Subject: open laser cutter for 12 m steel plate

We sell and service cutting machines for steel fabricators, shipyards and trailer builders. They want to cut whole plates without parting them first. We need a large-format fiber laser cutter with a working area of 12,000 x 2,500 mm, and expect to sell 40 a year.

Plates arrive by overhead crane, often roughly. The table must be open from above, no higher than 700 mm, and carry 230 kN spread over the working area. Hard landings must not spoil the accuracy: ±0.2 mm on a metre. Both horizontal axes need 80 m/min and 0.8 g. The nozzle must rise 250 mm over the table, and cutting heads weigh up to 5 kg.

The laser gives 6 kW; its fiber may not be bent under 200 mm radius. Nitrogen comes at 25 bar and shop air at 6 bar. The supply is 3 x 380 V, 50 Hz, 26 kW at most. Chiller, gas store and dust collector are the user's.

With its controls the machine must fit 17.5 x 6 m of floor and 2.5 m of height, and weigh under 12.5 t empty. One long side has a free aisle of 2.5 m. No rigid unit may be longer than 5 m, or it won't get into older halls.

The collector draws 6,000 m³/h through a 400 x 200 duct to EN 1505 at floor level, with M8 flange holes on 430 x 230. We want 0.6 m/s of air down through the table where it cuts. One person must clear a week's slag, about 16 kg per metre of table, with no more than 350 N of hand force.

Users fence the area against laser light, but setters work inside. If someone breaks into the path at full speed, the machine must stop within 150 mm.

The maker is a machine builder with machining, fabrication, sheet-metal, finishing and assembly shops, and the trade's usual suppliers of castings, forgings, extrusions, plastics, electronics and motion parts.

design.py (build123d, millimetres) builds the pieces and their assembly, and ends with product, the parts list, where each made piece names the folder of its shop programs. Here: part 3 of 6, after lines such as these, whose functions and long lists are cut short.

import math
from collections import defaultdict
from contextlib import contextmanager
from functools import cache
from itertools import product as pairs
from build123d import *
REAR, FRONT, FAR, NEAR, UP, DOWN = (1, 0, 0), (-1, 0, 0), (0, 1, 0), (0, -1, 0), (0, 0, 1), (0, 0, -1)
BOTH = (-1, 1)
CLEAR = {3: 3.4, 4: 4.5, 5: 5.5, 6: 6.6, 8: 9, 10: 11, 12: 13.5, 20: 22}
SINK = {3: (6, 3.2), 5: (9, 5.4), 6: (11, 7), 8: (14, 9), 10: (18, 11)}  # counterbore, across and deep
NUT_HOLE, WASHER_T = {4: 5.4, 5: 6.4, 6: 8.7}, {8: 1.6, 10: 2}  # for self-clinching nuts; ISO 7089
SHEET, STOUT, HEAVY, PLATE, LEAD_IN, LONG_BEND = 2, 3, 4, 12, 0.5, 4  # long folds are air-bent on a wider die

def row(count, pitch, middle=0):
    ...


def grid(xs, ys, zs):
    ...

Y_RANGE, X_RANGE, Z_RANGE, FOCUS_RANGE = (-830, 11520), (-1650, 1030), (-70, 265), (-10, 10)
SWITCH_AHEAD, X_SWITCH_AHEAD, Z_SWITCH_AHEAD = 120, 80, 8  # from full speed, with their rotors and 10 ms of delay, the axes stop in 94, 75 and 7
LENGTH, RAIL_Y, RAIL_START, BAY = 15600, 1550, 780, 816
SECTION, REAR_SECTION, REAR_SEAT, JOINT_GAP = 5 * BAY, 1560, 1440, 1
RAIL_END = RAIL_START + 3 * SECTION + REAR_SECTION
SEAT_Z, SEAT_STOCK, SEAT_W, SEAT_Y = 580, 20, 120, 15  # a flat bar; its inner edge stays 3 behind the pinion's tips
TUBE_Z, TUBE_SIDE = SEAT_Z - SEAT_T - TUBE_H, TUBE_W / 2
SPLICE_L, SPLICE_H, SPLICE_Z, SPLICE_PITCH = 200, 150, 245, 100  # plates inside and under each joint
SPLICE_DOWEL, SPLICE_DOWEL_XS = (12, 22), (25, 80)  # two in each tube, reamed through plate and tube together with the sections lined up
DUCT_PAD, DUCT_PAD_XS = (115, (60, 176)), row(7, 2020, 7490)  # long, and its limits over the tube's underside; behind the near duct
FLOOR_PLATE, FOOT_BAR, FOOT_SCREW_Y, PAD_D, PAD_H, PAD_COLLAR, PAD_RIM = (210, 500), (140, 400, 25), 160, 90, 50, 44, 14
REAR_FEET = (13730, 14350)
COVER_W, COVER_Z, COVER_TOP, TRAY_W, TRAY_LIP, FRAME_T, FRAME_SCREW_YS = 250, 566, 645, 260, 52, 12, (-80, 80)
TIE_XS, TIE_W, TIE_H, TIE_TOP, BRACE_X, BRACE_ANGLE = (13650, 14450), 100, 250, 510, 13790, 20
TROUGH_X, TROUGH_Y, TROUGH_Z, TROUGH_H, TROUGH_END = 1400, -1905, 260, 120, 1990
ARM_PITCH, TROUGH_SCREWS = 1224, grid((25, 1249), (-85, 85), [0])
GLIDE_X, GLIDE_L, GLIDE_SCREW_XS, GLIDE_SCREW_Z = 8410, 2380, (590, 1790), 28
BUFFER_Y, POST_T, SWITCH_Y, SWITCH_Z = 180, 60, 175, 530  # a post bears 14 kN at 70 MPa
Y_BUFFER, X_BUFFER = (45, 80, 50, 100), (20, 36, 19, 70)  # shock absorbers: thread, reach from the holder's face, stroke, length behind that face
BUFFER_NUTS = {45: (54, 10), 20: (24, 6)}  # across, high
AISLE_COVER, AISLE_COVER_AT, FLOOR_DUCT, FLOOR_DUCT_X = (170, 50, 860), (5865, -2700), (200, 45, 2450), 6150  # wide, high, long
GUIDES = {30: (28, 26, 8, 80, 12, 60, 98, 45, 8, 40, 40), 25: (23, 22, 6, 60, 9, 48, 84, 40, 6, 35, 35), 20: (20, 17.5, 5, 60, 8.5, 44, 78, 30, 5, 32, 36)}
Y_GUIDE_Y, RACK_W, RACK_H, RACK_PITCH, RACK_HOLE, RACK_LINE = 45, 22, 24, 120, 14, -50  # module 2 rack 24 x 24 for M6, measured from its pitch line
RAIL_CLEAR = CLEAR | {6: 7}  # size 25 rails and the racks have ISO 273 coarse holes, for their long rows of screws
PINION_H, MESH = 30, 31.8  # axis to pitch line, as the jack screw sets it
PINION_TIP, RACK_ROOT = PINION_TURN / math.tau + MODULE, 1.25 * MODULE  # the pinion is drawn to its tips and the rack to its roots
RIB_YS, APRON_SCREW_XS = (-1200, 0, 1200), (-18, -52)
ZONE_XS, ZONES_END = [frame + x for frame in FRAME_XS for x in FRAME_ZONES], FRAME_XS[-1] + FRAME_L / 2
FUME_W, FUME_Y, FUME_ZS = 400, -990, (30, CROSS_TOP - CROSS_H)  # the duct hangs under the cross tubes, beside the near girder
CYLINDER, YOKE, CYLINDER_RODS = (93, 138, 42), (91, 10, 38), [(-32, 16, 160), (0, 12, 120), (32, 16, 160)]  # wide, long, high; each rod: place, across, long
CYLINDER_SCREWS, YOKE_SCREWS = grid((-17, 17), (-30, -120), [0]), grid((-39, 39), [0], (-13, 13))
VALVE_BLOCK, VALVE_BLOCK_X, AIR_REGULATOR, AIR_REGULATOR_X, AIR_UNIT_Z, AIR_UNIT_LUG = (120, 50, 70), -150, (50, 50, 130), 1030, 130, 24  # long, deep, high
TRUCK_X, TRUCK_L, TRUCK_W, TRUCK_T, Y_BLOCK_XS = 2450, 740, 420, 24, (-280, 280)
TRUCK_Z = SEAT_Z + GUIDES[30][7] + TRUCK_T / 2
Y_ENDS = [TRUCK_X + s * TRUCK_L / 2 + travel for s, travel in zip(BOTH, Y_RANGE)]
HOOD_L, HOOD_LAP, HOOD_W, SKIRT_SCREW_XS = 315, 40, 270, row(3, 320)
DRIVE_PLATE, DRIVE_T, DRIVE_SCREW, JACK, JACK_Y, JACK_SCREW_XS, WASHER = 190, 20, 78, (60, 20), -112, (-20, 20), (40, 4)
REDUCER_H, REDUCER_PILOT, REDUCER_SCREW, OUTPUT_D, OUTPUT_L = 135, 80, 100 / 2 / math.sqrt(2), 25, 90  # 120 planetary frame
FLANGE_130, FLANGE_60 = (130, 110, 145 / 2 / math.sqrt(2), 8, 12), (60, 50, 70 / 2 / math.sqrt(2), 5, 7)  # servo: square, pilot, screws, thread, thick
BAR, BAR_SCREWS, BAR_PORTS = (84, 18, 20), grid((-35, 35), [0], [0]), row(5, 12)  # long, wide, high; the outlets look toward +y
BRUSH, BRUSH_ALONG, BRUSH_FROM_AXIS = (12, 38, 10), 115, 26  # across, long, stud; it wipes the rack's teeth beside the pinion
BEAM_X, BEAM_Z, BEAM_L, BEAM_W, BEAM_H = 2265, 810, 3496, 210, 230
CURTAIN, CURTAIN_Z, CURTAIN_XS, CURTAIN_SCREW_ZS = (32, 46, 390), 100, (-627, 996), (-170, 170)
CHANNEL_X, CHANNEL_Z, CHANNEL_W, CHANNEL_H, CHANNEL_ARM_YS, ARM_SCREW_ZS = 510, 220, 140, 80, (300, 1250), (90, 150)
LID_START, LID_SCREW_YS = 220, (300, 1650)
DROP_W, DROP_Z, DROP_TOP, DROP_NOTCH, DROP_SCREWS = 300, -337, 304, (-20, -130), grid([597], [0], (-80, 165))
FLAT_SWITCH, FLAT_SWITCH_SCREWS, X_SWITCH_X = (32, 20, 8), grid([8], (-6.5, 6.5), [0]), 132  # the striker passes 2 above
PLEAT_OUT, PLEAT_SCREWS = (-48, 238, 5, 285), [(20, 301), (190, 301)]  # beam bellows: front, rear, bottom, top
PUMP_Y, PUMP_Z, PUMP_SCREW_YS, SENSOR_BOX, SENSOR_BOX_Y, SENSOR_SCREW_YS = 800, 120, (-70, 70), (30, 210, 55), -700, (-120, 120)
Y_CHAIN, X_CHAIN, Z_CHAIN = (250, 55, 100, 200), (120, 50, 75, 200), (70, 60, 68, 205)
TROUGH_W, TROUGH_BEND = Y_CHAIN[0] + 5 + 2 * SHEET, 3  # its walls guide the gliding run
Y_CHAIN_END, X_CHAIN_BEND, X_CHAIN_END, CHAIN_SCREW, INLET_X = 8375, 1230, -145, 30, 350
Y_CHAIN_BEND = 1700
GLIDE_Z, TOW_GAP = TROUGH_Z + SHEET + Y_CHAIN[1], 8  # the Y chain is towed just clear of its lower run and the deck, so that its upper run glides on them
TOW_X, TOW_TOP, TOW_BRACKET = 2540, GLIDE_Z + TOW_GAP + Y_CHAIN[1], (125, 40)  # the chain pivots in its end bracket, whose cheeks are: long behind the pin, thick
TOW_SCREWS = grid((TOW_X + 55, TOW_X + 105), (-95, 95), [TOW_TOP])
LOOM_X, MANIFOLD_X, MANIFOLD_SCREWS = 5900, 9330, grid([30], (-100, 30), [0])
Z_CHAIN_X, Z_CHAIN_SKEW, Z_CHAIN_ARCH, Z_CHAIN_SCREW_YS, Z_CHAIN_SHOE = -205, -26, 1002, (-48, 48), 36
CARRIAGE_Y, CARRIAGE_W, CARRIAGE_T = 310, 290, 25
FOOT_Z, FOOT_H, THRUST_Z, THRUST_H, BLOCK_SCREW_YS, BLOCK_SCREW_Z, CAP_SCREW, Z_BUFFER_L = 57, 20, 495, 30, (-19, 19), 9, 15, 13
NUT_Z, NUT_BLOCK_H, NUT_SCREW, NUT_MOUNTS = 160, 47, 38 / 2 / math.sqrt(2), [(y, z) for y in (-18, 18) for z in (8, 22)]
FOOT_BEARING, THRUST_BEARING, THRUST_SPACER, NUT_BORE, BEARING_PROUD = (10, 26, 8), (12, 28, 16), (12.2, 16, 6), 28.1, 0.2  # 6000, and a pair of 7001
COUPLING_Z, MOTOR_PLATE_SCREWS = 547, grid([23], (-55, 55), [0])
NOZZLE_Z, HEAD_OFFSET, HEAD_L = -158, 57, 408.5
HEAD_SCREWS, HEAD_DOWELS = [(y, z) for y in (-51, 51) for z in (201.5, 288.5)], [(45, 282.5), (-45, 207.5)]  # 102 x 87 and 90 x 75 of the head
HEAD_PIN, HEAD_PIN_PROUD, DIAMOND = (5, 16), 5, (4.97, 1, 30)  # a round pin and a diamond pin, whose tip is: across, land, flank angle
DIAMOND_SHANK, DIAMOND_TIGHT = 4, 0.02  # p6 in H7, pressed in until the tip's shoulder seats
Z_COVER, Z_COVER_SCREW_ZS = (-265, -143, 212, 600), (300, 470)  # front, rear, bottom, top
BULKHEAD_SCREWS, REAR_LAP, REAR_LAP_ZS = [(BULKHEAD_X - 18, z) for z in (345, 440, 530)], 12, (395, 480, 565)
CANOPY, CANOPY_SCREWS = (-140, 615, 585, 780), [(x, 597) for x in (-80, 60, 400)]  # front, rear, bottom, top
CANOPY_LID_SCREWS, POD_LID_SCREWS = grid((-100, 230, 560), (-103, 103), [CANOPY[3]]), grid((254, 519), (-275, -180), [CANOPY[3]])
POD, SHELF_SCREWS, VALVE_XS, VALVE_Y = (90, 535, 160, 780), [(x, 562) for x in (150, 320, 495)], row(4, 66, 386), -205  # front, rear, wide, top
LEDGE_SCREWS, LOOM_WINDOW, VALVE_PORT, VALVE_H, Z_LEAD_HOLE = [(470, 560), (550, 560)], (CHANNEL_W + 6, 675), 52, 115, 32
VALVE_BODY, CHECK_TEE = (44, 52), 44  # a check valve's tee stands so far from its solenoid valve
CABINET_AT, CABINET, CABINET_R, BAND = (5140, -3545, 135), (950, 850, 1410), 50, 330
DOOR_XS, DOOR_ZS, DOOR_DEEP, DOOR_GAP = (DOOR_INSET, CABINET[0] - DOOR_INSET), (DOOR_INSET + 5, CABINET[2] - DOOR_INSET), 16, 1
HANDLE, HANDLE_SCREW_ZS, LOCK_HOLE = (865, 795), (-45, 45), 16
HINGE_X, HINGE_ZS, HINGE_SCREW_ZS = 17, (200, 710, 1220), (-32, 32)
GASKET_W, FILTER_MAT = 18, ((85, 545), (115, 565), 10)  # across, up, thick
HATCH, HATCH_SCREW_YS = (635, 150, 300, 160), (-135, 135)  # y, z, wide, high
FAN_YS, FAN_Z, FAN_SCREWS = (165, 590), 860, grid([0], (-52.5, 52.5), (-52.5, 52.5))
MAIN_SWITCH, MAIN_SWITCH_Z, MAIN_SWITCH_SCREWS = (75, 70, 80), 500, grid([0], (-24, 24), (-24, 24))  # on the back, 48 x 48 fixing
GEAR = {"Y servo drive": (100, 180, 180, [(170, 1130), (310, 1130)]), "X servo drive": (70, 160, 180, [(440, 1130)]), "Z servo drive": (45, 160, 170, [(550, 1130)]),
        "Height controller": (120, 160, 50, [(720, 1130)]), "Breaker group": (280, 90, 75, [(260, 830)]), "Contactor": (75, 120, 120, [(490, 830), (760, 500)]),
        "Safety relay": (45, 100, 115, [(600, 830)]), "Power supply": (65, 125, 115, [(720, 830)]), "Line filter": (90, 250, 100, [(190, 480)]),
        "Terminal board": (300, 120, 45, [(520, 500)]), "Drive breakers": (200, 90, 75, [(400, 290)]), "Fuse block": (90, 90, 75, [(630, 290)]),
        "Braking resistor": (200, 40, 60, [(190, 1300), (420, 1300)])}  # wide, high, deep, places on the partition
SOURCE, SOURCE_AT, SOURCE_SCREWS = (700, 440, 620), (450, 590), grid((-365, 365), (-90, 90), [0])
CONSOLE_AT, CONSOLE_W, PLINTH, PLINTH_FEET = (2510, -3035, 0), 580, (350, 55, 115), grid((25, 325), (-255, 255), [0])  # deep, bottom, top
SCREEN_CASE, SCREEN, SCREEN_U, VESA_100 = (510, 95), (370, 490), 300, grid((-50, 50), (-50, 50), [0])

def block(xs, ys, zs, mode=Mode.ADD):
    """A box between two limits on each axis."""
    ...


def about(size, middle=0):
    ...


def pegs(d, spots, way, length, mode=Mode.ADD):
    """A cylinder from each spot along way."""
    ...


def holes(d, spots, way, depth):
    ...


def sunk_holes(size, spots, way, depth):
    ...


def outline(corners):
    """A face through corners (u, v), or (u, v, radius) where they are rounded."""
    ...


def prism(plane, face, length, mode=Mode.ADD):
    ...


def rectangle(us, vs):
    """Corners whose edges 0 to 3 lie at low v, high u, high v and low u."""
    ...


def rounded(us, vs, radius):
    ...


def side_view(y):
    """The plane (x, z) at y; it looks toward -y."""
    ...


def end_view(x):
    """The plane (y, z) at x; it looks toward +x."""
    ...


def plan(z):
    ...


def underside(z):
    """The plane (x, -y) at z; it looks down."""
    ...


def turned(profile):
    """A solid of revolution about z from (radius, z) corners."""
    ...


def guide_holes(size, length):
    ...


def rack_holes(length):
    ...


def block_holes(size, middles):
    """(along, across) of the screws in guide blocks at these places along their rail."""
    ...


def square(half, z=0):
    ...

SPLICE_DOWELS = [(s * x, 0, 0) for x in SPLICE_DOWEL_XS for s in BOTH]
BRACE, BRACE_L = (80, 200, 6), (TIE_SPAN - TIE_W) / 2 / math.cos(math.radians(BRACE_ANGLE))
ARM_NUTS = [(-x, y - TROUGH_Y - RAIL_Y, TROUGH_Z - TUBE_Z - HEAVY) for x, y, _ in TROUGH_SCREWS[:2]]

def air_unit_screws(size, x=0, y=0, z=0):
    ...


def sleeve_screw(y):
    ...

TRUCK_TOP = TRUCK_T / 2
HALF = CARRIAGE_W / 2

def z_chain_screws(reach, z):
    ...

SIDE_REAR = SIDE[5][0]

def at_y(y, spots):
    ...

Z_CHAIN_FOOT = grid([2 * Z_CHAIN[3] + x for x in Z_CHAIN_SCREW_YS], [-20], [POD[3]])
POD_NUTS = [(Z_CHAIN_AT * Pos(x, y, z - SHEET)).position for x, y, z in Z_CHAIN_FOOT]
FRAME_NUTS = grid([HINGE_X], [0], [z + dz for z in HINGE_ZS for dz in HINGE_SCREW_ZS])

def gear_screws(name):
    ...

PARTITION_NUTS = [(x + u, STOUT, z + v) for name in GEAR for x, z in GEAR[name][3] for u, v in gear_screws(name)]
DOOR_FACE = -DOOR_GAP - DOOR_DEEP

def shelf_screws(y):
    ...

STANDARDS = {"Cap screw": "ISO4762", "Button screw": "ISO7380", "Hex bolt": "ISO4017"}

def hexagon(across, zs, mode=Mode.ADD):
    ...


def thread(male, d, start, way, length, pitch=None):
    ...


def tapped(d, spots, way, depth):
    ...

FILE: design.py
def make_clinch_nut(size, across, high):
    with BuildPart() as nut:
        turned([(size / 2, -0.9), (NUT_HOLE[size] / 2, -0.9), (NUT_HOLE[size] / 2, 0), (across / 2, 0), (across / 2, high), (size / 2, high)])
    return nut.part


def make_ring(bore, across, high):
    with BuildPart() as ring:
        turned([(bore / 2, 0), (across / 2, 0), (across / 2, high), (bore / 2, high)])
    return ring.part


def make_grommet(hole, wall):
    """Its flange lies on z = 0, and its lip catches behind the wall."""
    bore, neck = (hole - 4) / 2, hole / 2
    with BuildPart() as grommet:
        turned([(bore, 2), (neck + 3, 2, 1), (neck + 3, 0), (neck, 0), (neck, -wall), (neck + 0.7, -wall), (neck - 0.5, -wall - 1.5), (bore, -wall - 1.5)])
    return grommet.part


def make_dowel(d, length):
    with BuildPart() as dowel:
        turned([(0, 0), (d / 2 - 0.5, 0), (d / 2, 0.5), (d / 2, length - 0.5), (d / 2 - 0.5, length), (0, length)])
    return dowel.part


def make_diamond_pin():
    """Its tip is relieved toward +x and -x, and bears on two lands across that line."""
    (d, length), (across, land, flank) = HEAD_PIN, DIAMOND
    shank, tip, reach = (DIAMOND_SHANK + DIAMOND_TIGHT) / 2, across / 2, d / 2
    waist = land / 2 + reach * math.tan(math.radians(flank))
    with BuildPart() as pin:
        turned([(0, 0), (tip - LEAD_IN, 0), (tip, LEAD_IN), (tip, HEAD_PIN_PROUD), (shank, HEAD_PIN_PROUD), (shank, length - LEAD_IN), (shank - LEAD_IN, length), (0, length)])
        for s in BOTH:
            prism(plan(0), outline([(s * land / 2, -reach), (s * waist, 0), (s * land / 2, reach), (s * d, reach), (s * d, -reach)]), HEAD_PIN_PROUD, Mode.SUBTRACT)
    return pin.part


def make_set_screw():
    with BuildPart() as screw:
        pegs(5, [(0, 0, 0)], DOWN, 8)
        hexagon(2.5, (-3, 0), Mode.SUBTRACT)
    return screw.part


def rail_section(size, play=0.0):
    half, high = GUIDES[size][0] / 2 + play, GUIDES[size][1] + play
    side = [(half, 0), (half, 0.25 * high), (half - 3, 0.4 * high), (half - 3, 0.55 * high), (half, 0.7 * high), (half, high)]
    return outline(side + [(-y, z) for y, z in side[::-1]])


def make_guide_rail(size, length):
    _, high, screw, _, sunk = GUIDES[size][:5]
    spots = grid(guide_holes(size, length), [0], [high])
    with BuildPart() as rail:
        prism(end_view(-length / 2), rail_section(size), length)
        holes(RAIL_CLEAR[screw], spots, DOWN, high)
        holes(SINK[screw][0], spots, DOWN, sunk)
    return rail.part


BLOCK_THREAD = {30: 10, 25: 8, 20: 6}


def block_threads(size):
    return tapped(GUIDES[size][8], [(x, y, GUIDES[size][7]) for x, y in block_holes(size, [0])], DOWN, BLOCK_THREAD[size])

def drill_threads(threads):
    for one in threads:
        start, end = Vector(one["from"]), Vector(one["to"])
        holes(one["d"], [start], end - start, (end - start).length)


def make_guide_block(size):
    wide, long, high = GUIDES[size][5:8]
    with BuildPart() as runner:
        block(about(long - 26), about(wide), (5, high))
        block(about(long), about(wide - 2), (5, high - 2))  # end caps with their seals
        prism(end_view(-long / 2), rail_section(size, 0.04), long, Mode.SUBTRACT)
        drill_threads(block_threads(size))
    return runner.part


def make_rack(length):
    spots = grid(rack_holes(length), [RACK_HOLE], [RACK_H])
    with BuildPart() as rack:
        block(about(length), (RACK_ROOT, RACK_W), (0, RACK_H))
        holes(RAIL_CLEAR[6], spots, DOWN, RACK_H)
        holes(SINK[6][0], spots, DOWN, SINK[6][1])
    return rack.part


PINION_Z, REDUCER_TOP = DRIVE_T - OUTPUT_L, DRIVE_T + REDUCER_H
REDUCER_THREADS = tapped(10, square(REDUCER_SCREW, DRIVE_T), UP, 18) + tapped(8, square(FLANGE_130[2], REDUCER_TOP), DOWN, 16)
OUTPUT_THREADS = tapped(10, [(0, 0, PINION_Z + 0.5)], UP, 24)


def make_pinion():
    with BuildPart() as pinion:
        turned([(OUTPUT_D / 2, PINION_Z), (PINION_TIP - 1, PINION_Z), (PINION_TIP, PINION_Z + 1), (PINION_TIP, PINION_Z + PINION_H - 1), (PINION_TIP - 1, PINION_Z + PINION_H), (OUTPUT_D / 2, PINION_Z + PINION_H)])
        block((0, OUTPUT_D / 2 + 3.3), about(8), (PINION_Z, 0), Mode.SUBTRACT)  # DIN 6885 keyway
    return pinion.part


def make_reducer_case():
    with BuildPart() as case:
        turned([(17.54, DRIVE_T - 4), (REDUCER_PILOT / 2 - 0.02, DRIVE_T - 4), (REDUCER_PILOT / 2 - 0.02, DRIVE_T), (57.5, DRIVE_T), (57.5, REDUCER_TOP - 40), (20.5, REDUCER_TOP - 40), (20.5, 105.04), (22.54, 105.04), (22.54, 95.04), (45, 95.04), (45, 59.96), (17.54, 59.96)])
        prism(plan(REDUCER_TOP - 40), rounded(about(FLANGE_130[0]), about(FLANGE_130[0]), 8), 40)
        holes(41, [(0, 0, REDUCER_TOP)], DOWN, 40)
        holes(FLANGE_130[1], [(0, 0, REDUCER_TOP)], DOWN, 6)
        drill_threads(REDUCER_THREADS)
    return case.part


def make_reducer_output():
    shoulder = PINION_Z + PINION_H
    with BuildPart() as output:
        turned([(0, PINION_Z + 0.5), (OUTPUT_D / 2, PINION_Z + 0.5), (OUTPUT_D / 2, shoulder), (17.5, shoulder), (17.5, 60), (43, 60), (43, 95), (10.04, 95), (10.04, 70), (0, 70)])
        block((0, OUTPUT_D / 2 + 3), about(8), (PINION_Z + 2, shoulder - 2))
        drill_threads(OUTPUT_THREADS)
    return output.part


def make_reducer_input():
    with BuildPart() as sun:
        turned([(0, 70.04), (10, 70.04), (10, 96), (22.5, 96), (22.5, 105), (20, 105), (20, REDUCER_TOP - 10), (11, REDUCER_TOP - 10), (11, REDUCER_TOP - 56), (0, REDUCER_TOP - 56)])
        block((0, 13.8), about(6), (REDUCER_TOP - 52, REDUCER_TOP), Mode.SUBTRACT)
    return sun.part


def make_motor_case(flange, length, shaft):
    """Stator, encoder cap and the two plugs; drawn on its flange, with the shaft downward."""
    side, pilot, screw, size, thick = flange
    half, corner = side / 2, side * 0.3
    with BuildPart() as case:
        prism(plan(0), rounded(about(side), about(side), side / 14), thick)
        pegs(pilot - 0.04, [(0, 0, 0)], DOWN, side / 26)
        body = [(half, half - corner), (half - corner, half), (corner - half, half), (-half, half - corner)]
        prism(plan(thick), outline(body + [(-x, -y) for x, y in body]), 0.75 * length - thick)
        pegs(0.8 * side, [(0, 0, 0.75 * length)], UP, 0.25 * length)
        pegs(side / 4.5, [(0, 0, 0.62 * length)], NEAR, half + side / 4)
        pegs(side / 6, [(0, 0, 0.88 * length)], NEAR, half + side / 4)
        holes(CLEAR[size], square(screw), UP, thick)
        holes(shaft + 0.08, [(0, 0, -10)], UP, 0.9 * length + 10.04)
        holes(0.55 * side + 1, [(0, 0, thick + 9.96)], UP, 0.5 * length + 0.08)
    return case.part


def make_motor_rotor(flange, length, shaft, reach):
    with BuildPart() as rotor:
        pegs(shaft, [(0, 0, -reach)], UP, reach + 0.9 * length)
        pegs(0.55 * flange[0], [(0, 0, flange[4] + 10)], UP, 0.5 * length)
        if shaft > 20:
            block((0, shaft / 2 + 2.5), about(6), (5 - reach, -14))
        else:
            block((-shaft, 0.5 - shaft / 2), about(shaft), (-reach, 15 - reach), Mode.SUBTRACT)
    return rotor.part


JOURNAL_Z = THRUST_Z + THRUST_H - THRUST_BEARING[2] + BEARING_PROUD
SET_SCREWS = [(4.5, COUPLING_Z + 9), (6.5, COUPLING_Z + 33)]  # flat, height
COUPLING_THREADS = [thread(False, 5, (-16, 0, z), REAR, 16 - flat - 0.5) for flat, z in SET_SCREWS]


def make_ball_screw():
    foot, top = FOOT_Z + FOOT_H - 0.5, COUPLING_Z + 18
    with BuildPart() as screw:
        turned([(0, foot - 10), (5, foot - 10), (5, foot), (6.5, foot), (6.5, foot + 2), (8, foot + 2), (8, JOURNAL_Z), (6, JOURNAL_Z), (6, JOURNAL_Z + 32), (5, JOURNAL_Z + 32), (5, top), (0, top)])
        block((-6, -SET_SCREWS[0][0]), about(12), (top - 16, top), Mode.SUBTRACT)
    return screw.part


def make_ball_nut():
    with BuildPart() as nut:
        turned([(8.04, 0), (14, 0), (14, NUT_BLOCK_H), (24, NUT_BLOCK_H), (24, NUT_BLOCK_H + 10), (8.04, NUT_BLOCK_H + 10)])
        block(about(40), about(48), (0, 60), Mode.INTERSECT)
        holes(CLEAR[5], square(NUT_SCREW, NUT_BLOCK_H), UP, 10)
    return nut.part


def make_coupling():
    with BuildPart() as coupling:
        z = COUPLING_Z
        turned([(5, z), (16, z), (16, z + 16), (13, z + 16), (13, z + 24), (16, z + 24), (16, z + 40), (7, z + 40), (7, z + 24), (5, z + 24)])
        for flat, height in SET_SCREWS:
            holes(5, [(-16, 0, height)], REAR, 16)
    return coupling.part


def make_stud_mount(d, high, size, stud):
    """A buffer, button or foot on z = 0, with its threaded stud downward."""
    with BuildPart() as mount:
        turned([(0, -stud), (size / 2, -stud), (size / 2, 0), (d / 2, 0), (0.46 * d, high, d / 10), (0, high)])
    return mount.part


def make_shock_absorber(size):
    """Drawn run out, from its holder's face toward +z; the axis's range ends where it meets the cap"""
    d, reach, stroke, tail = size
    rod = reach - d / 4
    return make_turned([(0, -tail), (d / 2, -tail), (d / 2, rod - stroke), (d / 6, rod - stroke), (d / 6, rod), (0, rod)])


def make_buffer_cap(size):
    d, reach, _, _ = size
    return make_turned([(0, reach - d / 4), (0.44 * d, reach - d / 4), (0.44 * d, reach, 2), (0, reach)])


def absorber_thread(size):
    d, reach, stroke, tail = size
    return [thread(True, d, (0, 0, -tail), UP, tail + reach - d / 4 - stroke, 1.5)]


def tapped_fine(size):
    return [thread(False, size, (0, 0, 0), UP, BUFFER_NUTS[size][1], 1.5)]


def make_distributor():
    """A block for oil or water, with two screw holes; its ports are not drawn."""
    with BuildPart() as bar:
        block(about(BAR[0]), about(BAR[1]), (0, BAR[2]))
        holes(CLEAR[4], BAR_SCREWS, UP, BAR[2])
    return bar.part


def make_oil_brush():
    across, long, stud = BRUSH
    with BuildPart() as brush:
        turned([(0, -stud), (4, -stud), (4, 0), (across / 2, 0), (across / 2, long), (0, long)])
        hexagon(13, (0, 16))
    return brush.part


def make_check_valve():
    """It is screwed into a solenoid valve's outlet, and ends in a swivelling tee."""
    with BuildPart() as check:
        turned([(0, -8), (6, -8), (6, 0), (9, 0), (9, CHECK_TEE + 8), (0, CHECK_TEE + 8)])
        hexagon(19, (0, 12))
        pegs(15, [(-16, 0, CHECK_TEE)], REAR, 32)
    return check.part


def make_fiber_plug():
    with BuildPart() as plug:
        turned(FIBER_PLUG)
        for s in BOTH:  # water unions
            pegs(10, [(0, 0, PLUG_UNION[1])], (0, s, 0), PLUG_UNION[0])
    return plug.part


def make_stop_button():
    with BuildPart() as button:
        turned([(0, -45), (11, -45), (11, 0), (15, 0), (15, 14), (21, 16), (21, 27, 7), (0, 30)])
    return button.part


def make_levelling_foot(d, size, high):
    with BuildPart() as foot:
        turned([(0, 0), (d / 2, 0), (d / 2, d / 8), (size / 2, d / 4), (size / 2, high), (0, high)])
    return foot.part


def make_proximity_switch():
    with BuildPart() as switch:
        pegs(12, [(0, 0, 0)], DOWN, 85)
    return switch.part


def make_flat_switch():
    """It senses upward."""
    with BuildPart() as switch:
        block(about(FLAT_SWITCH[0]), about(FLAT_SWITCH[1]), (0, FLAT_SWITCH[2]))
        sunk_holes(3, [(x, y, FLAT_SWITCH[2]) for x, y, _ in FLAT_SWITCH_SCREWS], DOWN, FLAT_SWITCH[2])
    return switch.part


CURTAIN_THREADS = tapped(5, grid([0], [CURTAIN[1] / 2], CURTAIN_SCREW_ZS), NEAR, 12)


def make_light_curtain():
    with BuildPart() as curtain:
        prism(plan(-CURTAIN[2] / 2), rounded(about(CURTAIN[0]), about(CURTAIN[1]), 4), CURTAIN[2])
        block(about(14), (-CURTAIN[1], 1 - CURTAIN[1] / 2), about(CURTAIN[2] - 50), Mode.SUBTRACT)
        drill_threads(CURTAIN_THREADS)
    return curtain.part


def make_oil_pump():
    with BuildPart() as pump:
        block((0, 3), about(165), about(60))
        block((3, 110), about(110), (10, 70))
        pegs(100, [(57, 0, 10)], DOWN, 100)
        holes(CLEAR[6], grid([0], PUMP_SCREW_YS, [0]), REAR, 3)
    return pump.part


def make_sensor_box():
    with BuildPart() as box:
        block((0, 3), about(SENSOR_BOX[1] + 50), about(30))
        block((0, SENSOR_BOX[0]), about(SENSOR_BOX[1]), about(SENSOR_BOX[2]))
        holes(CLEAR[6], grid([0], SENSOR_SCREW_YS, [0]), REAR, 3)
    return box.part


def make_manifold():
    """The machine's inlet for three gases and the cooling water."""
    with BuildPart() as manifold:
        block((10, 50), (-110, 40), (0, 3))
        block((0, 60), (-85, 15), (0, 50))
        holes(CLEAR[5], MANIFOLD_SCREWS, UP, 3)
    return manifold.part


def make_damper_cylinder():
    """Drawn from its front face; the rods run out toward +y."""
    wide, long, high = CYLINDER
    with BuildPart() as cylinder:
        block(about(wide), (-long, 0), about(high))
        for x, d, length in CYLINDER_RODS:
            holes(d + 0.1, [(x, 0, 0)], NEAR, length + 1)
        holes(CLEAR[5], [(x, y, high / 2) for x, y, _ in CYLINDER_SCREWS], DOWN, high)
    return cylinder.part


YOKE_THREADS = tapped(6, YOKE_SCREWS, NEAR, YOKE[1])


def make_damper_rod():
    """Piston rod and guide rods in their yoke, drawn from its face."""
    wide, thick, high = YOKE
    with BuildPart() as rod:
        block(about(wide), (-thick, 0), about(high))
        for x, d, length in CYLINDER_RODS:
            pegs(d, [(x, -thick, 0)], NEAR, length)
        drill_threads(YOKE_THREADS)
    return rod.part


def make_air_unit(size):
    """A valve block or a regulator with its fixing lugs; it stands toward -y."""
    long, deep, high = size
    with BuildPart() as unit:
        block(about(long), (-deep, 0), about(high))
        block(about(long + 2 * AIR_UNIT_LUG), (-STOUT, 0), about(30))
        holes(CLEAR[5], air_unit_screws(size), NEAR, STOUT)
    return unit.part


def pleats(section, depth, length, count):
    """Folded cloth along x; section(inset) gives the corners of its outer face."""
    rings = []
    for k in range(2 * count + 1):
        inset, x = depth * (k % 2) + 1, length[0] + (length[1] - length[0]) * k / (2 * count)
        rings.append([(x, y, z) for y, z in section(inset) + section(inset + 1.5)[::-1]])
    folds = [[a[k - 1], a[k], b[k], b[k - 1]] for a, b in zip(rings, rings[1:]) for k in range(len(a))]
    add(Solid(Shell([Face(Wire.make_polygon(corners)) for corners in folds + [rings[0], rings[-1]]])), clean=False)


def y_pleat(inset):
    half = COVER_W / 2 - inset
    return [(-half, COVER_Z), (-half, COVER_TOP - inset), (half, COVER_TOP - inset), (half, COVER_Z)]


FRONT_BELLOWS, REAR_BELLOWS = TRUCK_X - TRUCK_L / 2 - SHEET, LENGTH - SHEET - TRUCK_X - TRUCK_L / 2


def y_bellows_threads(length):
    return tapped(5, grid([length], FRAME_SCREW_YS, [COVER_TOP - 12]), FRONT, 10)


def make_y_bellows(length, depth, count):
    """The frame at the truck has a tongue that is screwed down with the hood. Drawn with fewer than its 490 pleats"""
    frame, top = outline(y_pleat(0) + y_pleat(19)[::-1]), TRUCK_Z + TRUCK_TOP
    with BuildPart() as bellows:
        for x in (0, length - FRAME_T):
            prism(end_view(x), frame, FRAME_T)
        block((0, FRAME_T), about(200), (COVER_TOP - 1, top))
        block((-HOOD_LAP, FRAME_T), about(200), (top, top + SHEET))
        holes(CLEAR[6], grid([-HOOD_LAP / 2], FRAME_SCREW_YS, [top]), UP, SHEET)
        drill_threads(y_bellows_threads(length))
        pleats(y_pleat, depth, (FRAME_T, length - FRAME_T), count)
    return bellows.part


def x_pleat(inset):
    """As seen along +y, where the first coordinate runs toward the front."""
    front, rear, bottom, top = PLEAT_OUT
    return [(-front - inset, bottom), (-front - inset, top - inset), (inset - rear, top - inset), (inset - rear, top - 30)]


FAR_BELLOWS, NEAR_BELLOWS = BEAM_L / 2 - CARRIAGE_Y - HALF - SHEET, BEAM_L / 2 + CARRIAGE_Y - HALF - SHEET


def make_x_bellows(length):
    """Drawn with half of its hundred pleats"""
    with BuildPart() as bellows:
        for x in (0, length - STOUT):
            prism(end_view(x), outline(x_pleat(0) + x_pleat(20)[::-1]), STOUT)
            block((x, x + STOUT), (-PLEAT_OUT[1], -PLEAT_OUT[0]), (PLEAT_OUT[3], PLEAT_OUT[3] + 26))
            holes(CLEAR[4], [(x, -u, z) for u, z in PLEAT_SCREWS], REAR, STOUT)
        pleats(x_pleat, 13, (STOUT, length - STOUT), 48)
    return bellows.part


def chain_links(path, size):
    """Inner and outer side plates along a path in the plane (x, z). The Y chain has open crossbars, set in to pass the trough's screws; the others are closed by lids."""
    wide, high, pitch, radius = size
    share, inset = (0.36, 6.5) if size == Y_CHAIN else (0.84, 2.6)
    with BuildLine(mode=Mode.PRIVATE) as line:
        FilletPolyline(*path, radius=radius - 0.5)
    count, t = round(line.wire().length / pitch), wide / 30 + 2
    pins = [line.wire().position_at(k / count) for k in range(count + 1)]
    links = [Pos((a + b) / 2) * Rot(0, 0, math.degrees(math.atan2(b.Y - a.Y, b.X - a.X))) for a, b in zip(pins, pins[1:])]
    plates = [link * rounded(about((b - a).length + high), about(high), high / 2) for link, a, b in zip(links, pins, pins[1:])]
    bars = [link * outline(rectangle(about(share * pitch), about(5, s * (high / 2 - inset)))) for link in links for s in BOTH]
    layers = [(plates[::2], wide / 2, t), (plates[::2], t - wide / 2, t), (plates[1::2], wide / 2 - t, t), (plates[1::2], 2 * t - wide / 2, t), (bars, wide / 2 - t, wide - 2 * t)]
    add([Solid.extrude(side_view(y) * face, (0, -length, 0)) for faces, y, length in layers for face in faces], clean=False)


def chain_end(x, z, size):
    block(about(30, x), about(size[0]), (z, z + 4))
    holes(CLEAR[6], grid([x], row(2, 2 * CHAIN_SCREW), [z]), UP, 4)


TOW_THREADS = tapped(6, TOW_SCREWS, DOWN, 16)


def tow_bracket():
    """The Y chain's moving end: two cheeks with threaded bushes, in which the last link pivots."""
    (wide, high, _, _), (long, thick) = Y_CHAIN, TOW_BRACKET
    for y in (wide / 2, thick - wide / 2):
        prism(side_view(y), rounded((TOW_X - high / 3, TOW_X + long), (TOW_TOP - high, TOW_TOP), 10), thick)
    drill_threads(TOW_THREADS)


@cache
def lying_chain(path, size):
    with BuildPart() as chain:
        chain_end(path[0][0], path[0][1] - size[1] / 2, size)
        if size == Y_CHAIN:
            tow_bracket()
        else:
            chain_end(path[-1][0], path[-1][1] - size[1] / 2, size)
        chain_links(path, size)
    return chain.part


Y_CHAIN_LOW, TOW_Z = GLIDE_Z - Y_CHAIN[1] / 2, TOW_TOP - Y_CHAIN[1] / 2


def y_chain_path(inward=0):
    """Corners of a line so far inside the Y chain's pins: from the anchor round the bend, and down its tangent to the end bracket."""
    middle, radius = Y_CHAIN_LOW + Y_CHAIN[3], Y_CHAIN[3] - inward
    reach, fall = TOW_X - Y_CHAIN_BEND, middle - TOW_Z
    slope = math.atan2(fall, reach) + math.asin(Y_CHAIN[3] / math.hypot(fall, reach))
    return ((Y_CHAIN_END, middle - radius), (Y_CHAIN_BEND - radius, middle - radius), (Y_CHAIN_BEND - radius, middle + radius * math.tan(math.pi / 4 + slope / 2)),
            (TOW_X - inward * math.tan(slope / 2), TOW_Z - inward))


Y_CHAIN_PATH = y_chain_path()
X_CHAIN_LOW, X_CHAIN_TOW = CHANNEL_Z + SHEET + X_CHAIN[1] / 2, CARRIAGE_Y + HALF + SHEET + 45
X_CHAIN_PATH = ((X_CHAIN_END, X_CHAIN_LOW), (X_CHAIN_BEND + X_CHAIN[3], X_CHAIN_LOW), (X_CHAIN_BEND + X_CHAIN[3], X_CHAIN_LOW + 2 * X_CHAIN[3]), (X_CHAIN_TOW, X_CHAIN_LOW + 2 * X_CHAIN[3]))
Y_CHAIN_PARTING, X_CHAIN_PARTING = GLIDE_Z + TOW_GAP / 2, DROP_TOP + 2
Z_CHAIN_TOP = Z_CHAIN_ARCH + Z_CHAIN[3]
Z_CHAIN_PATH = ((0, Z_COVER[3] + Z_CHAIN_SHOE), (0, Z_CHAIN_TOP), (2 * Z_CHAIN[3], Z_CHAIN_TOP), (2 * Z_CHAIN[3], POD[3] + Z_CHAIN_SHOE))


def make_chain_part(path, size, parting, keep):
    """An energy chain is drawn as its run that lies and its bend that travels"""
    half = split(lying_chain(path, size), plan(parting + (0.5 if keep == Keep.TOP else -0.5)), keep)
    return Part([max(half.solids(), key=lambda solid: solid.volume)])


def chain_shoe(x, foot, plate, spots):
    prism(plan(foot), rounded(about(plate[0], x), about(plate[1]), 6), STOUT)
    block(about(Z_CHAIN[1] + 4, x), about(Z_CHAIN[0] + 4), (foot, foot + Z_CHAIN_SHOE))
    block(about(Z_CHAIN[1] - 8, x), about(Z_CHAIN[0] - 16), (foot, foot + Z_CHAIN_SHOE), Mode.SUBTRACT)
    holes(CLEAR[5], spots, UP, STOUT)


def make_z_chain(keep=Keep.TOP):
    """Its shoes are screwed to the pod and to the slide, and its arch rolls and rises by half of the stroke. It is drawn as the arch and the end that travels"""
    with BuildPart() as links:
        chain_links(Z_CHAIN_PATH, Z_CHAIN)
    half = split(links.part, end_view(Z_CHAIN[1] / 2 + (3.5 if keep == Keep.TOP else 2.5)), keep)
    with BuildPart() as chain:
        add(max(half.solids(), key=lambda solid: solid.volume))
        if keep == Keep.TOP:
            chain_shoe(2 * Z_CHAIN[3], POD[3], (112, Z_CHAIN[0] + 4), Z_CHAIN_FOOT)
        else:
            chain_shoe(0, Z_COVER[3], (20, 112), grid([0], Z_CHAIN_SCREW_YS, [Z_COVER[3]]))
    return chain.part


WINDOW_ZS, LENS_Z, COLLIMATOR_Z = (135, 165, 318), 205, 255


def make_head_body():
    """Drawn from the nozzle's tip; it bolts to the slide on its +x face."""
    with BuildPart() as head:
        prism(plan(120), rounded((-42, 42), about(76), 14), 70)
        prism(plan(190), rounded((-43, HEAD_OFFSET), about(70), 8), 112)
        prism(plan(302), rounded((-36, 36), about(62), 14), 32)
        for y, z in HEAD_SCREWS:
            prism(end_view(HEAD_OFFSET - 14), rounded(about(32, y * 44 / 51), about(27, z), 6), 14)
        for z in WINDOW_ZS:  # window drawers with their thumb screws
            block((-45, -30), about(46), about(16, z + 1))
            pegs(9, grid([-45], (-17, 17), [z + 1]), FRONT, 6)
        pegs(34, [(-43, 0, 262)], FRONT, 3)  # focus dial
        pegs(13, grid([-43], (-12, 12), [LENS_Z + 3]), FRONT, 8.5)  # centring screws
        for s in BOTH:  # gas inlet, sensor socket and water unions
            block(about(22), (s * 36, s * 56), (128, 150))
            pegs(15, [(0, s * 47, 150)], UP, 16)
            pegs(10, [(0, s * 30, 322)], (0, s, 0), 14)
        block((-15, 25), (-55, -35), (222, 268))  # gap sensor's amplifier
        pegs(14, [(45, 0, 302)], UP, 12)
        holes(30, [(0, 0, 120)], UP, 214)
        holes(36, [(0, 0, COLLIMATOR_Z + FOCUS_RANGE[0])], UP, 40)
        for z, high in [(z, 2) for z in WINDOW_ZS] + [(LENS_Z, 8)]:
            holes(37, [(0, 0, z)], UP, high)
        holes(7, [(HEAD_OFFSET, y, z) for y, z in HEAD_SCREWS], FRONT, 14)
        holes(12, [(HEAD_OFFSET - 6, y, z) for y, z in HEAD_SCREWS], FRONT, 8)
        holes(HEAD_PIN[0], [(HEAD_OFFSET, y, z) for y, z in HEAD_DOWELS], FRONT, HEAD_PIN_PROUD + 1)
    return head.part


def make_turned(profile):
    with BuildPart() as piece:
        turned(profile)
    return piece.part


HEAD_CONE = [(6, 32), (15, 32), (15, 46), (13.5, 46), (21, 104), (24, 104), (24, 112), (30, 112), (30, 120), (14, 120)]
CERAMIC_RING, NOZZLE = [(5, 22), (11, 22), (14, 27), (14, 32), (5, 32)], [(1, 0), (2.5, 0), (6, 14), (9, 17), (9, 22), (4, 22)]
FIBER_SOCKET = [(8, 334), (24, 334), (24, 342), (19, 342), (19, 376), (22, 376), (22, 398), (15, HEAD_L), (8, HEAD_L)]
FIBER_PLUG = [(0, 345), (8, 345), (8, HEAD_L), (14, HEAD_L), (14, 470), (7, 500), (0, 500)]  # QBH
PLUG_UNION, VALVE_OUTLET = (26, 440), (0, -VALVE_BODY[1] / 2, VALVE_PORT)
COLLIMATOR = [(14, 0), (17.96, 0), (17.96, 20), (14, 20), (14, 14), (0, 16), (0, 4), (14, 6)]
LENS, WINDOW = [(0, -1), (15, 0), (18.5, 0), (18.5, 8), (15, 8), (0, 9)], [(0, 0), (18.5, 0), (18.5, 2), (0, 2)]


def make_gas_valve():
    with BuildPart() as valve:
        block(about(30), about(84), (0, STOUT))
        block(about(VALVE_BODY[0]), about(VALVE_BODY[1]), (STOUT, VALVE_PORT + 16))
        pegs(36, [(0, 0, VALVE_PORT)], UP, VALVE_H - VALVE_PORT)
        holes(CLEAR[4], grid([0], row(2, 70), [0]), UP, STOUT)
        holes(12, [VALVE_OUTLET], FAR, 11)
    return valve.part


def make_gear(name):
    """A device on the partition, with its fixing lugs and terminal strips; it stands toward -y."""
    wide, high, deep, _ = GEAR[name]
    with BuildPart() as gear:
        block(about(wide), (12 - deep, 0), about(high))
        block(about(wide - 12), (-deep, 0), about(0.5 * high))
        block(about(30), (-SHEET, 0), about(high + 40))
        holes(CLEAR[5], [(u, 0, v) for u, v in gear_screws(name)], NEAR, SHEET)
    return gear.part


def make_laser_source():
    with BuildPart() as source:
        block(about(SOURCE[0]), about(SOURCE[1]), (0, SOURCE[2]))
        block(about(SOURCE[0] + 60), about(220), (0, HEAVY))
        holes(CLEAR[8], SOURCE_SCREWS, UP, HEAVY)
    return source.part


FAN_THREADS = tapped(4, FAN_SCREWS, FRONT, 12)


def make_fan():
    with BuildPart() as fan:
        prism(end_view(-38), rounded(about(120), about(120), 6), 38)
        holes(114, [(0, 0, 0)], FRONT, 38)
        pegs(50, [(0, 0, 0)], FRONT, 36)
        block((-4, 0), about(118), about(8))
        block((-4, 0), about(8), about(118))
        drill_threads(FAN_THREADS)
    return fan.part


MAIN_SWITCH_THREADS, CASTOR_STUD = tapped(4, MAIN_SWITCH_SCREWS, FRONT, 12), 22


def make_main_switch():
    """Behind the wall at x = 0, with its shaft through it."""
    with BuildPart() as switch:
        block((-MAIN_SWITCH[0], 0), about(MAIN_SWITCH[1]), about(MAIN_SWITCH[2]))
        block((0, 14), about(6), about(6))
        drill_threads(MAIN_SWITCH_THREADS)
    return switch.part


def make_switch_handle():
    with BuildPart() as handle:
        prism(end_view(SHEET), rounded(about(66), about(66), 6), HEAVY)
        pegs(44, [(SHEET, 0, 0)], REAR, 16)
        block((SHEET, 34), about(10), about(44))
        block((0, 14), about(6), about(6), Mode.SUBTRACT)
        holes(CLEAR[4], MAIN_SWITCH_SCREWS, REAR, SHEET + HEAVY)
    return handle.part


def make_castor():
    """A levelling castor, standing on its foot."""
    high = CABINET_AT[2]
    with BuildPart() as castor:
        turned([(0, 0), (32, 0), (32, 14), (12, 18), (12, 40), (42, 40), (42, 70), (34, high - 8), (40, high - 8), (40, high), (6, high), (6, high + CASTOR_STUD), (0, high + CASTOR_STUD)])
        pegs(56, [(48, -14, 34)], FAR, 28)
    return castor.part


BEACON_BASE, BEACON_LAMP_Z, BEACON_LAMP_H = [(0, -16), (11, -16), (11, 0), (38, 0), (38, 10), (11, 22), (11, 120), (30, 124), (30, 160), (0, 160)], 160, 33
BEACON_LAMP = [(0, 0), (30, 0), (30, BEACON_LAMP_H), (0, BEACON_LAMP_H)]
GLAND = [(21, -18), (25, -18), (25, 0), (31, 0), (31, 22), (21, 30)]
LOCK_SHAFT = STOUT - DOOR_FACE + SHEET
HANDLE_THREADS = tapped(5, grid([0], [0], HANDLE_SCREW_ZS), NEAR, 10) + tapped(5, [(0, LOCK_SHAFT, 0)], NEAR, 10)


def make_door_handle():
    with BuildPart() as handle:
        prism(side_view(0), rounded(about(30), about(120), 8), 12)
        prism(side_view(-12), rounded(about(16), about(80, -8), 6), 6)
        pegs(LOCK_HOLE - 1, [(0, 0, 0)], FAR, LOCK_SHAFT)
        drill_threads(HANDLE_THREADS)
    return handle.part


def make_door_cam():
    """The lock's tongue, a flat bar that lies behind the frame; drawn on the end of the lock's shaft."""
    with BuildPart() as cam:
        block((-10, 45), (0, HEAVY), about(20))
        holes(CLEAR[5], [(0, 0, 0)], FAR, HEAVY)
    return cam.part


def make_door_hinge():
    """Its leaf is screwed to the frame and its barrel welded to the door's edge; both halves are drawn as one, shut"""
    reach = DOOR_XS[0] - HINGE_X
    with BuildPart() as hinge:
        block((-reach + 1, reach - 1), (-STOUT, 0), about(84))
        block((reach - 6, reach), (-12, -SHEET), about(44))
        pegs(12, [(reach - 7, -7, -22)], UP, 44)
        holes(CLEAR[5], grid([0], [0], HINGE_SCREW_ZS), NEAR, STOUT)
    return hinge.part


def make_door_gasket():
    """Drawn about its middle, on the inside of the door."""
    wide, high = (b - a - 4 * SHEET for a, b in (DOOR_XS, DOOR_ZS))
    with BuildPart() as gasket:
        prism(side_view(-DOOR_FACE - SHEET), rounded(about(wide), about(high), 24) - rounded(about(wide - 2 * GASKET_W), about(high - 2 * GASKET_W), 6), -DOOR_FACE - SHEET)
    return gasket.part


def make_filter_mat():
    (x0, x1), (z0, z1), thick = FILTER_MAT
    with BuildPart() as mat:
        block(about(x1 - x0), (0, thick), about(z1 - z0))
    return mat.part


PC_THREADS = tapped(4, [(x, y, SHEET - SCREEN_CASE[1]) for x, y, _ in VESA_100], UP, 10)


def make_panel_pc():
    with BuildPart() as pc:
        prism(plan(0), rounded(about(SCREEN[0]), about(SCREEN[1]), 4), STOUT)
        prism(underside(0), rounded(about(SCREEN[0] - 20), about(SCREEN[1] - 20), 3), 40)
        block(about(200), about(240), (SHEET - SCREEN_CASE[1], -40))
        drill_threads(PC_THREADS)
    return pc.part


def make_keyboard():
    with BuildPart() as keyboard:
        prism(plan(0), rounded(about(145), about(370), 8), 22)
        with Locations(*grid(row(5, 25), row(14, 25), [25])):
            Box(20, 20, 6)
    return keyboard.part


def make_mouse():
    with BuildPart() as mouse:
        prism(side_view(31), outline([(-55, 0), (55, 0), (50, 22, 20), (-15, 40, 60), (-55, 24, 16)]), 62)
    return mouse.part


# ==== Where each copy stands, on which body, how it is joined, and in which order it goes in
places, bodies, joins, order, fasteners = defaultdict(list), defaultdict(list), [], [], {}
steps, riding = [order], ["frame"]


@contextmanager
def on(body):
    riding.append(body)
    yield
    riding.pop()


@contextmanager
def aside(name, way, travel):
    """What is fitted inside is built on the bench, and then brought in as one."""
    steps.append([])
    yield
    steps[-2] += [{"group": name, "steps": steps[-1]}, {"put": ["@" + name], "from": list(way), "travel": travel}]
    steps.pop()


def copies(piece, spots, body=None):
    names = []
    for spot in spots if isinstance(spots, list) else [spots]:
        places[piece].append(spot)
        names.append(f"{piece}-{len(places[piece])}")
    bodies[body or riding[-1]] += names
    return names


def put(names, way, travel):
    steps[-1].append({"put": names, "from": [round(v, 4) for v in way], "travel": travel} if steps[-1] else {"put": names})
    return names


def with_nuts(piece, at, way, travel):
    """A sheet gets its self-clinching nuts on the bench."""
    with aside(f"{piece.lower()} {len(places[piece]) + 1} with its nuts", way, travel):
        sheet = put(copies(piece, at), way, travel)
        for size, spots, out in CLINCHED[piece]:
            join(nuts(f"Clinch nut M{size}", at, spots, out, 8), sheet, "press")
    return sheet[0]


def fit(piece, spots, way=UP, travel=400, welded_to=(), body=None):
    spots = spots if isinstance(spots, list) else [spots]
    names = [with_nuts(piece, spot, way, travel) for spot in spots] if piece in CLINCHED else put(copies(piece, spots, body), way, travel)
    join(names, welded_to, "weld")
    return names


def join(these, those, how):
    joins.extend([a, b, how] for a in these for b in those)


def turn(at, way):
    return tuple((at * Pos(way)).position - at.position)


def facing(at, spot, way):
    """The place at a spot of at's coordinates, with z along way."""
    return at * Location(Plane(origin=spot, z_dir=way))


def screws(kind, size, length, at, spots, way, body=None, travel=None):
    """Screws whose heads bear at the spots and whose shanks point along way, in at's coordinates."""
    name, back = f"{kind} M{size}x{length}", tuple(-v for v in way)
    fasteners[name] = (kind, size, length)
    return put(copies(name, [facing(at, spot, back) for spot in spots], body), turn(at, back), travel or length + 2)


def nuts(name, at, spots, way, travel=30):
    return fit(name, [facing(at, spot, way) for spot in spots], turn(at, way), travel)


def on_washers(kind, size, length, at, spots, way):
    back = tuple(-v for v in way)
    nuts(f"Washer M{size}", at, spots, back, length)
    screws(kind, size, length, at, [Vector(spot) + Vector(back) * WASHER_T[size] for spot in spots], way)

# Self-clinching nuts: size, places on the sheet's far face, and the way that they stand out
CLINCHED = {
    "Trough arm": [(6, ARM_NUTS, DOWN)],
    "Inlet trough": [(5, [(MANIFOLD_X - TROUGH_X - 6 * ARM_PITCH + x, y, 0) for x, y, _ in MANIFOLD_SCREWS], DOWN)],
    "Glide deck": [(5, grid(GLIDE_SCREW_XS, [2 * SHEET - TROUGH_W / 2], [GLIDE_SCREW_Z]), FAR)],
    "Panel rib": [(6, grid(APRON_SCREW_XS, [0], [-SHEET - STOUT]), DOWN)],
    "Fume duct": [(5, air_unit_screws(VALVE_BLOCK, VALVE_BLOCK_X, SHEET - FUME_W / 2, AIR_UNIT_Z), FAR)],
    "Outlet duct": [(5, air_unit_screws(AIR_REGULATOR, AIR_REGULATOR_X, SHEET - FUME_W / 2, AIR_UNIT_Z) + sleeve_screw(SHEET - FUME_W / 2), FAR), (5, sleeve_screw(FUME_W / 2 - SHEET), NEAR)],
    "Near wing": [(5, [(x, STOUT, z) for x, _, z in DROP_SCREWS], FAR)],
    "Chain tray": [(4, grid([s * (CHANNEL_W / 2 - SHEET)], LID_SCREW_YS, [CHANNEL_H - 12]), (-s, 0, 0)) for s in BOTH],
    "Z cover lid": [(5, z_chain_screws(0, Z_COVER[3] - STOUT), DOWN)],
    "Bulkhead": [(5, at_y(s * (HALF - STOUT), BULKHEAD_SCREWS), (0, -s, 0)) for s in BOTH],
    "Canopy": [(4, [(x, y, z - SHEET) for x, y, z in CANOPY_LID_SCREWS], DOWN)],
    "Far side": [(4, at_y(-SHEET, PLEAT_SCREWS + CANOPY_SCREWS), NEAR), (5, at_y(-SHEET, LEDGE_SCREWS), NEAR), (5, grid([SIDE_REAR - 2 * SHEET], [-HALF - SHEET], REAR_LAP_ZS), FRONT)],
    "Near side": [(4, at_y(SHEET, PLEAT_SCREWS + CANOPY_SCREWS), FAR), (5, at_y(SHEET, SHELF_SCREWS), FAR)],
    "Valve shelf": [(4, grid(VALVE_XS, row(2, 70, VALVE_Y), [CANOPY[2] - SHEET]), DOWN)],
    "Valve pod": [(5, POD_NUTS, DOWN), (4, [(x, y, z - SHEET) for x, y, z in POD_LID_SCREWS], DOWN)],
    "Band frame": [(5, [(x, STOUT, z) for x, _, z in FRAME_NUTS], FAR)],
    "Main frame": [(5, FRAME_NUTS, NEAR)],
    "Partition": [(5, PARTITION_NUTS, FAR)],
    "Lower front": [(5, grid([SHEET], [HATCH[0] + y for y in HATCH_SCREW_YS], [HATCH[1]]), REAR)],
    "Column front": [(5, shelf_screws(s * (CONSOLE_W / 2 - SHEET)), (0, -s, 0)) for s in BOTH],
}
CAP, BUTTON, HEX = STANDARDS
ORIGIN, GANTRY, CARRIAGE = Location(), Pos(BEAM_X, 0, BEAM_Z), Pos(BEAM_X, CARRIAGE_Y, BEAM_Z)
SECTIONS = [(RAIL_START + (k + 0.5) * SECTION, SECTION) for k in range(3)] + [(RAIL_END - REAR_SECTION / 2, REAR_SECTION)]
# Rails and racks begin with their short length, so that a whole one bridges each joint of the beam
GUIDE_RUNS = [(RAIL_START + REAR_SEAT / 2, REAR_SEAT)] + [(x + REAR_SEAT, length) for x, length in SECTIONS[:3]]
FEET_XS = [x + dx for x, _ in SECTIONS[:3] for dx in row(5, BAY)] + list(REAR_FEET)
SIDE_NAME = {-1: "near", 1: "far"}
DAMPERS = [f"damper {k + 1}" for k in range(len(ZONE_XS))]
standing, stops = [], []


def rail(side, x, z=TUBE_Z):
    """A place on a rail's centre line, with +y outward."""
    return Pos(x, side * RAIL_Y, z) * Rot(0, 0, 90 - 90 * side)


def rail_end(side, end):
    """The end of a rail beam, with +x away from it."""
    return Pos((RAIL_END if end > 0 else RAIL_START) - end * JOINT_GAP / 2, side * RAIL_Y, TUBE_Z) * Rot(0, 0, 90 - 90 * end)


def proximity_switch(at, wall, thick):
    """Its face is at the origin and looks along z; it is locked in a wall that lies so far behind."""
    back = turn(at, DOWN)
    fit("Proximity switch", at, back, 100)
    nuts("Thin nut", at, [(0, 0, -wall)], UP, wall + 2)
    nuts("Thin nut", at, [(0, 0, -wall - thick)], DOWN, 90 - wall)


def shock_absorber(axis, size, at, holder):
    """Locked in its holder by a nut on each side."""
    put(copies(f"{axis} damper", at) + copies(f"{axis} buffer", at), turn(at, UP), size[3] + 5)
    nuts(f"{axis} buffer nut", at, [(0, 0, 0)], UP, size[1] + 2)
    nuts(f"{axis} buffer nut", at, [(0, 0, -holder)], DOWN, size[3] - holder + 2)


def distributor(piece, at):
    fit(piece, at, turn(at, UP), 30)
    screws(CAP, 4, 30, at * Pos(0, 0, BAR[2]), BAR_SCREWS, DOWN)


def grommets(hole, wall, at, spots, way, panel):
    """Pushed into a panel's cable holes from the side that way points to."""
    join(fit(f"Grommet {hole}x{wall}", [facing(at, spot, way) for spot in spots], turn(at, way), 12), panel, "snap")


def weld_section(side, x, length, way=UP):
    at, within, rear = rail(side, x), lambda value: abs(value - x) < length / 2, "Rear " * (length < SECTION)
    tube = fit((rear + "rail tube").capitalize(), at, way)
    top = rail(side, x - bool(rear) * (REAR_SECTION - REAR_SEAT) / 2, SEAT_Z)
    fit((rear + "shoulder bar").capitalize(), top, UP, 50, fit((rear + "guide seat").capitalize(), top, UP, 50, tube))
    fit("Foot bar", [rail(side, foot) for foot in FEET_XS if within(foot)], DOWN, 50, tube)
    for end, stop in zip(BOTH, Y_ENDS):
        if within(stop):
            fit("End plate", rail_end(side, end), (end, 0, 0), 50, tube)
            fit("Buffer post", rail(side, stop + end * (Y_BUFFER[1] + POST_T / 2)) * Pos(-POST_T / 2, 0, 0), (0, side, 0), 50, tube)
            if side < 0:
                fit("Switch bracket", rail(side, stop - end * SWITCH_AHEAD, SWITCH_Z), NEAR, 50, tube)
    arms = [TROUGH_X + k * ARM_PITCH for k in range(10) if side < 0 and within(TROUGH_X + k * ARM_PITCH)]
    if arms:
        fit("Trough arm", [rail(side, arm) for arm in arms], NEAR, 100, tube)
    if side < 0:
        fit("Duct pad", [rail(side, pad) * Pos(0, TUBE_SIDE, 0) for pad in DUCT_PAD_XS if within(pad)], NEAR, 30, tube)
    return tube


def build_rails():
    feet = [rail(side, x, 0) for side in BOTH for x in FEET_XS]
    standing.extend(fit("Floor plate", feet))
    pads = fit("Foot pad", [foot * Pos(0, s * FOOT_SCREW_Y, PLATE) for foot in feet for s in BOTH], UP, 50)
    joins.extend([pad, standing[k // 2], "weld"] for k, pad in enumerate(pads))
    duct = fit("Floor duct", Pos(FLOOR_DUCT_X, -RAIL_Y, PLATE), UP, 60)
    join(duct, [plate for plate, x in zip(standing, FEET_XS) if abs(x - FLOOR_DUCT_X - FLOOR_DUCT[2] / 2) < (FLOOR_DUCT[2] + FLOOR_PLATE[0]) / 2], "rests")
    standing.extend(fit("Aisle cover", Pos(*AISLE_COVER_AT, 0), UP, 60))
    for side, (k, (x, length)) in pairs(BOTH, enumerate(SECTIONS[:3])):
        with aside(f"{SIDE_NAME[side]} section {k + 1}", UP, 600):
            weld_section(side, x, length)
    with aside("rear frame", UP, 600):
        z = TIE_TOP - TIE_H / 2
        tubes = weld_section(-1, *SECTIONS[3]) + weld_section(1, *SECTIONS[3])
        ties = fit("Tie tube", [Pos(x, 0, z) for x in TIE_XS], UP, 400, tubes)
        strut = fit("Tie strut", Pos(TIE_XS[0] + TIE_W / 2, 0, z), UP, 400, ties)
        for side, tube in zip(BOTH, tubes):
            at = Pos(BRACE_X, side * TIE_W / 2, TIE_TOP - BRACE[1] / 2) * Rot(0, 0, side * (90 - BRACE_ANGLE)) * Rot(90 + 90 * side, 0, 0)
            fit("Tie brace", at, UP, 400, strut + [tube])
    spots = [(x, side * RAIL_Y + s * FOOT_SCREW_Y, TUBE_Z) for side in BOTH for x in FEET_XS for s in BOTH]
    nuts("Nut M20", ORIGIN, [(x, y, z - FOOT_BAR[2]) for x, y, z in spots], DOWN)
    nuts("Nut M20", ORIGIN, [(x, y, PLATE + PAD_H) for x, y, _ in spots], UP)
    for side, s in pairs(BOTH, BOTH):  # each bolt levels the rail in its pad, 10 up or down; one nut locks it to the bar and one to the pad
        bolts = screws(HEX, 20, 180, ORIGIN, grid(FEET_XS, [side * RAIL_Y + s * FOOT_SCREW_Y], [TUBE_Z]), DOWN)
        steps[-1][-1] = {"put": bolts, "path": [[0, 0, 185], [0, s * 200, 0]]}
    for side, (x, length), (spot, way) in pairs(BOTH, SECTIONS[:3], (((0, -TUBE_SIDE, SPLICE_Z), NEAR), ((0, 0, 0), DOWN))):
        at = rail(side, x + length / 2) * Location(Plane(origin=spot, x_dir=REAR, z_dir=way))
        plate = fit("Splice plate", at, turn(at, UP), 50)
        on_washers(HEX, 10, 25, at, square(SPLICE_PITCH / 2, PLATE), DOWN)
        dowels = nuts("Splice dowel", at * Pos(0, 0, PLATE - SPLICE_DOWEL[1]), SPLICE_DOWELS, UP)
        join(dowels, plate, "press")
    for side, (x, length) in pairs(BOTH, GUIDE_RUNS):
        at, short = rail(side, x, SEAT_Z), length < SECTION
        fit("Short Y rail" if short else "Y rail", at * Pos(0, Y_GUIDE_Y, 0), UP, 50)
        for middle in [0] if short else row(2, SECTION / 2):
            fit("Short Y rack" if short else "Y rack", at * Pos(side * middle, RACK_LINE, 0), UP, 50)
    for side in BOTH:
        along = lambda spots: [x + dx for x, length in GUIDE_RUNS for dx in spots(length)]
        screws(CAP, 8, 25, Pos(0, 0, SEAT_Z), grid(along(lambda length: guide_holes(30, length)), [side * (RAIL_Y + Y_GUIDE_Y)], [GUIDES[30][1] - GUIDES[30][4]]), DOWN)
        screws(CAP, 6, 25, Pos(0, 0, SEAT_Z), grid(along(rack_holes), [side * (RAIL_Y + RACK_LINE + RACK_HOLE)], [RACK_H - SINK[6][1]]), DOWN)
    fit("Y block", [rail(side, TRUCK_X + x, SEAT_Z) * Pos(0, Y_GUIDE_Y, 0) for side in BOTH for x in Y_BLOCK_XS], FRONT, 2100, body="gantry")
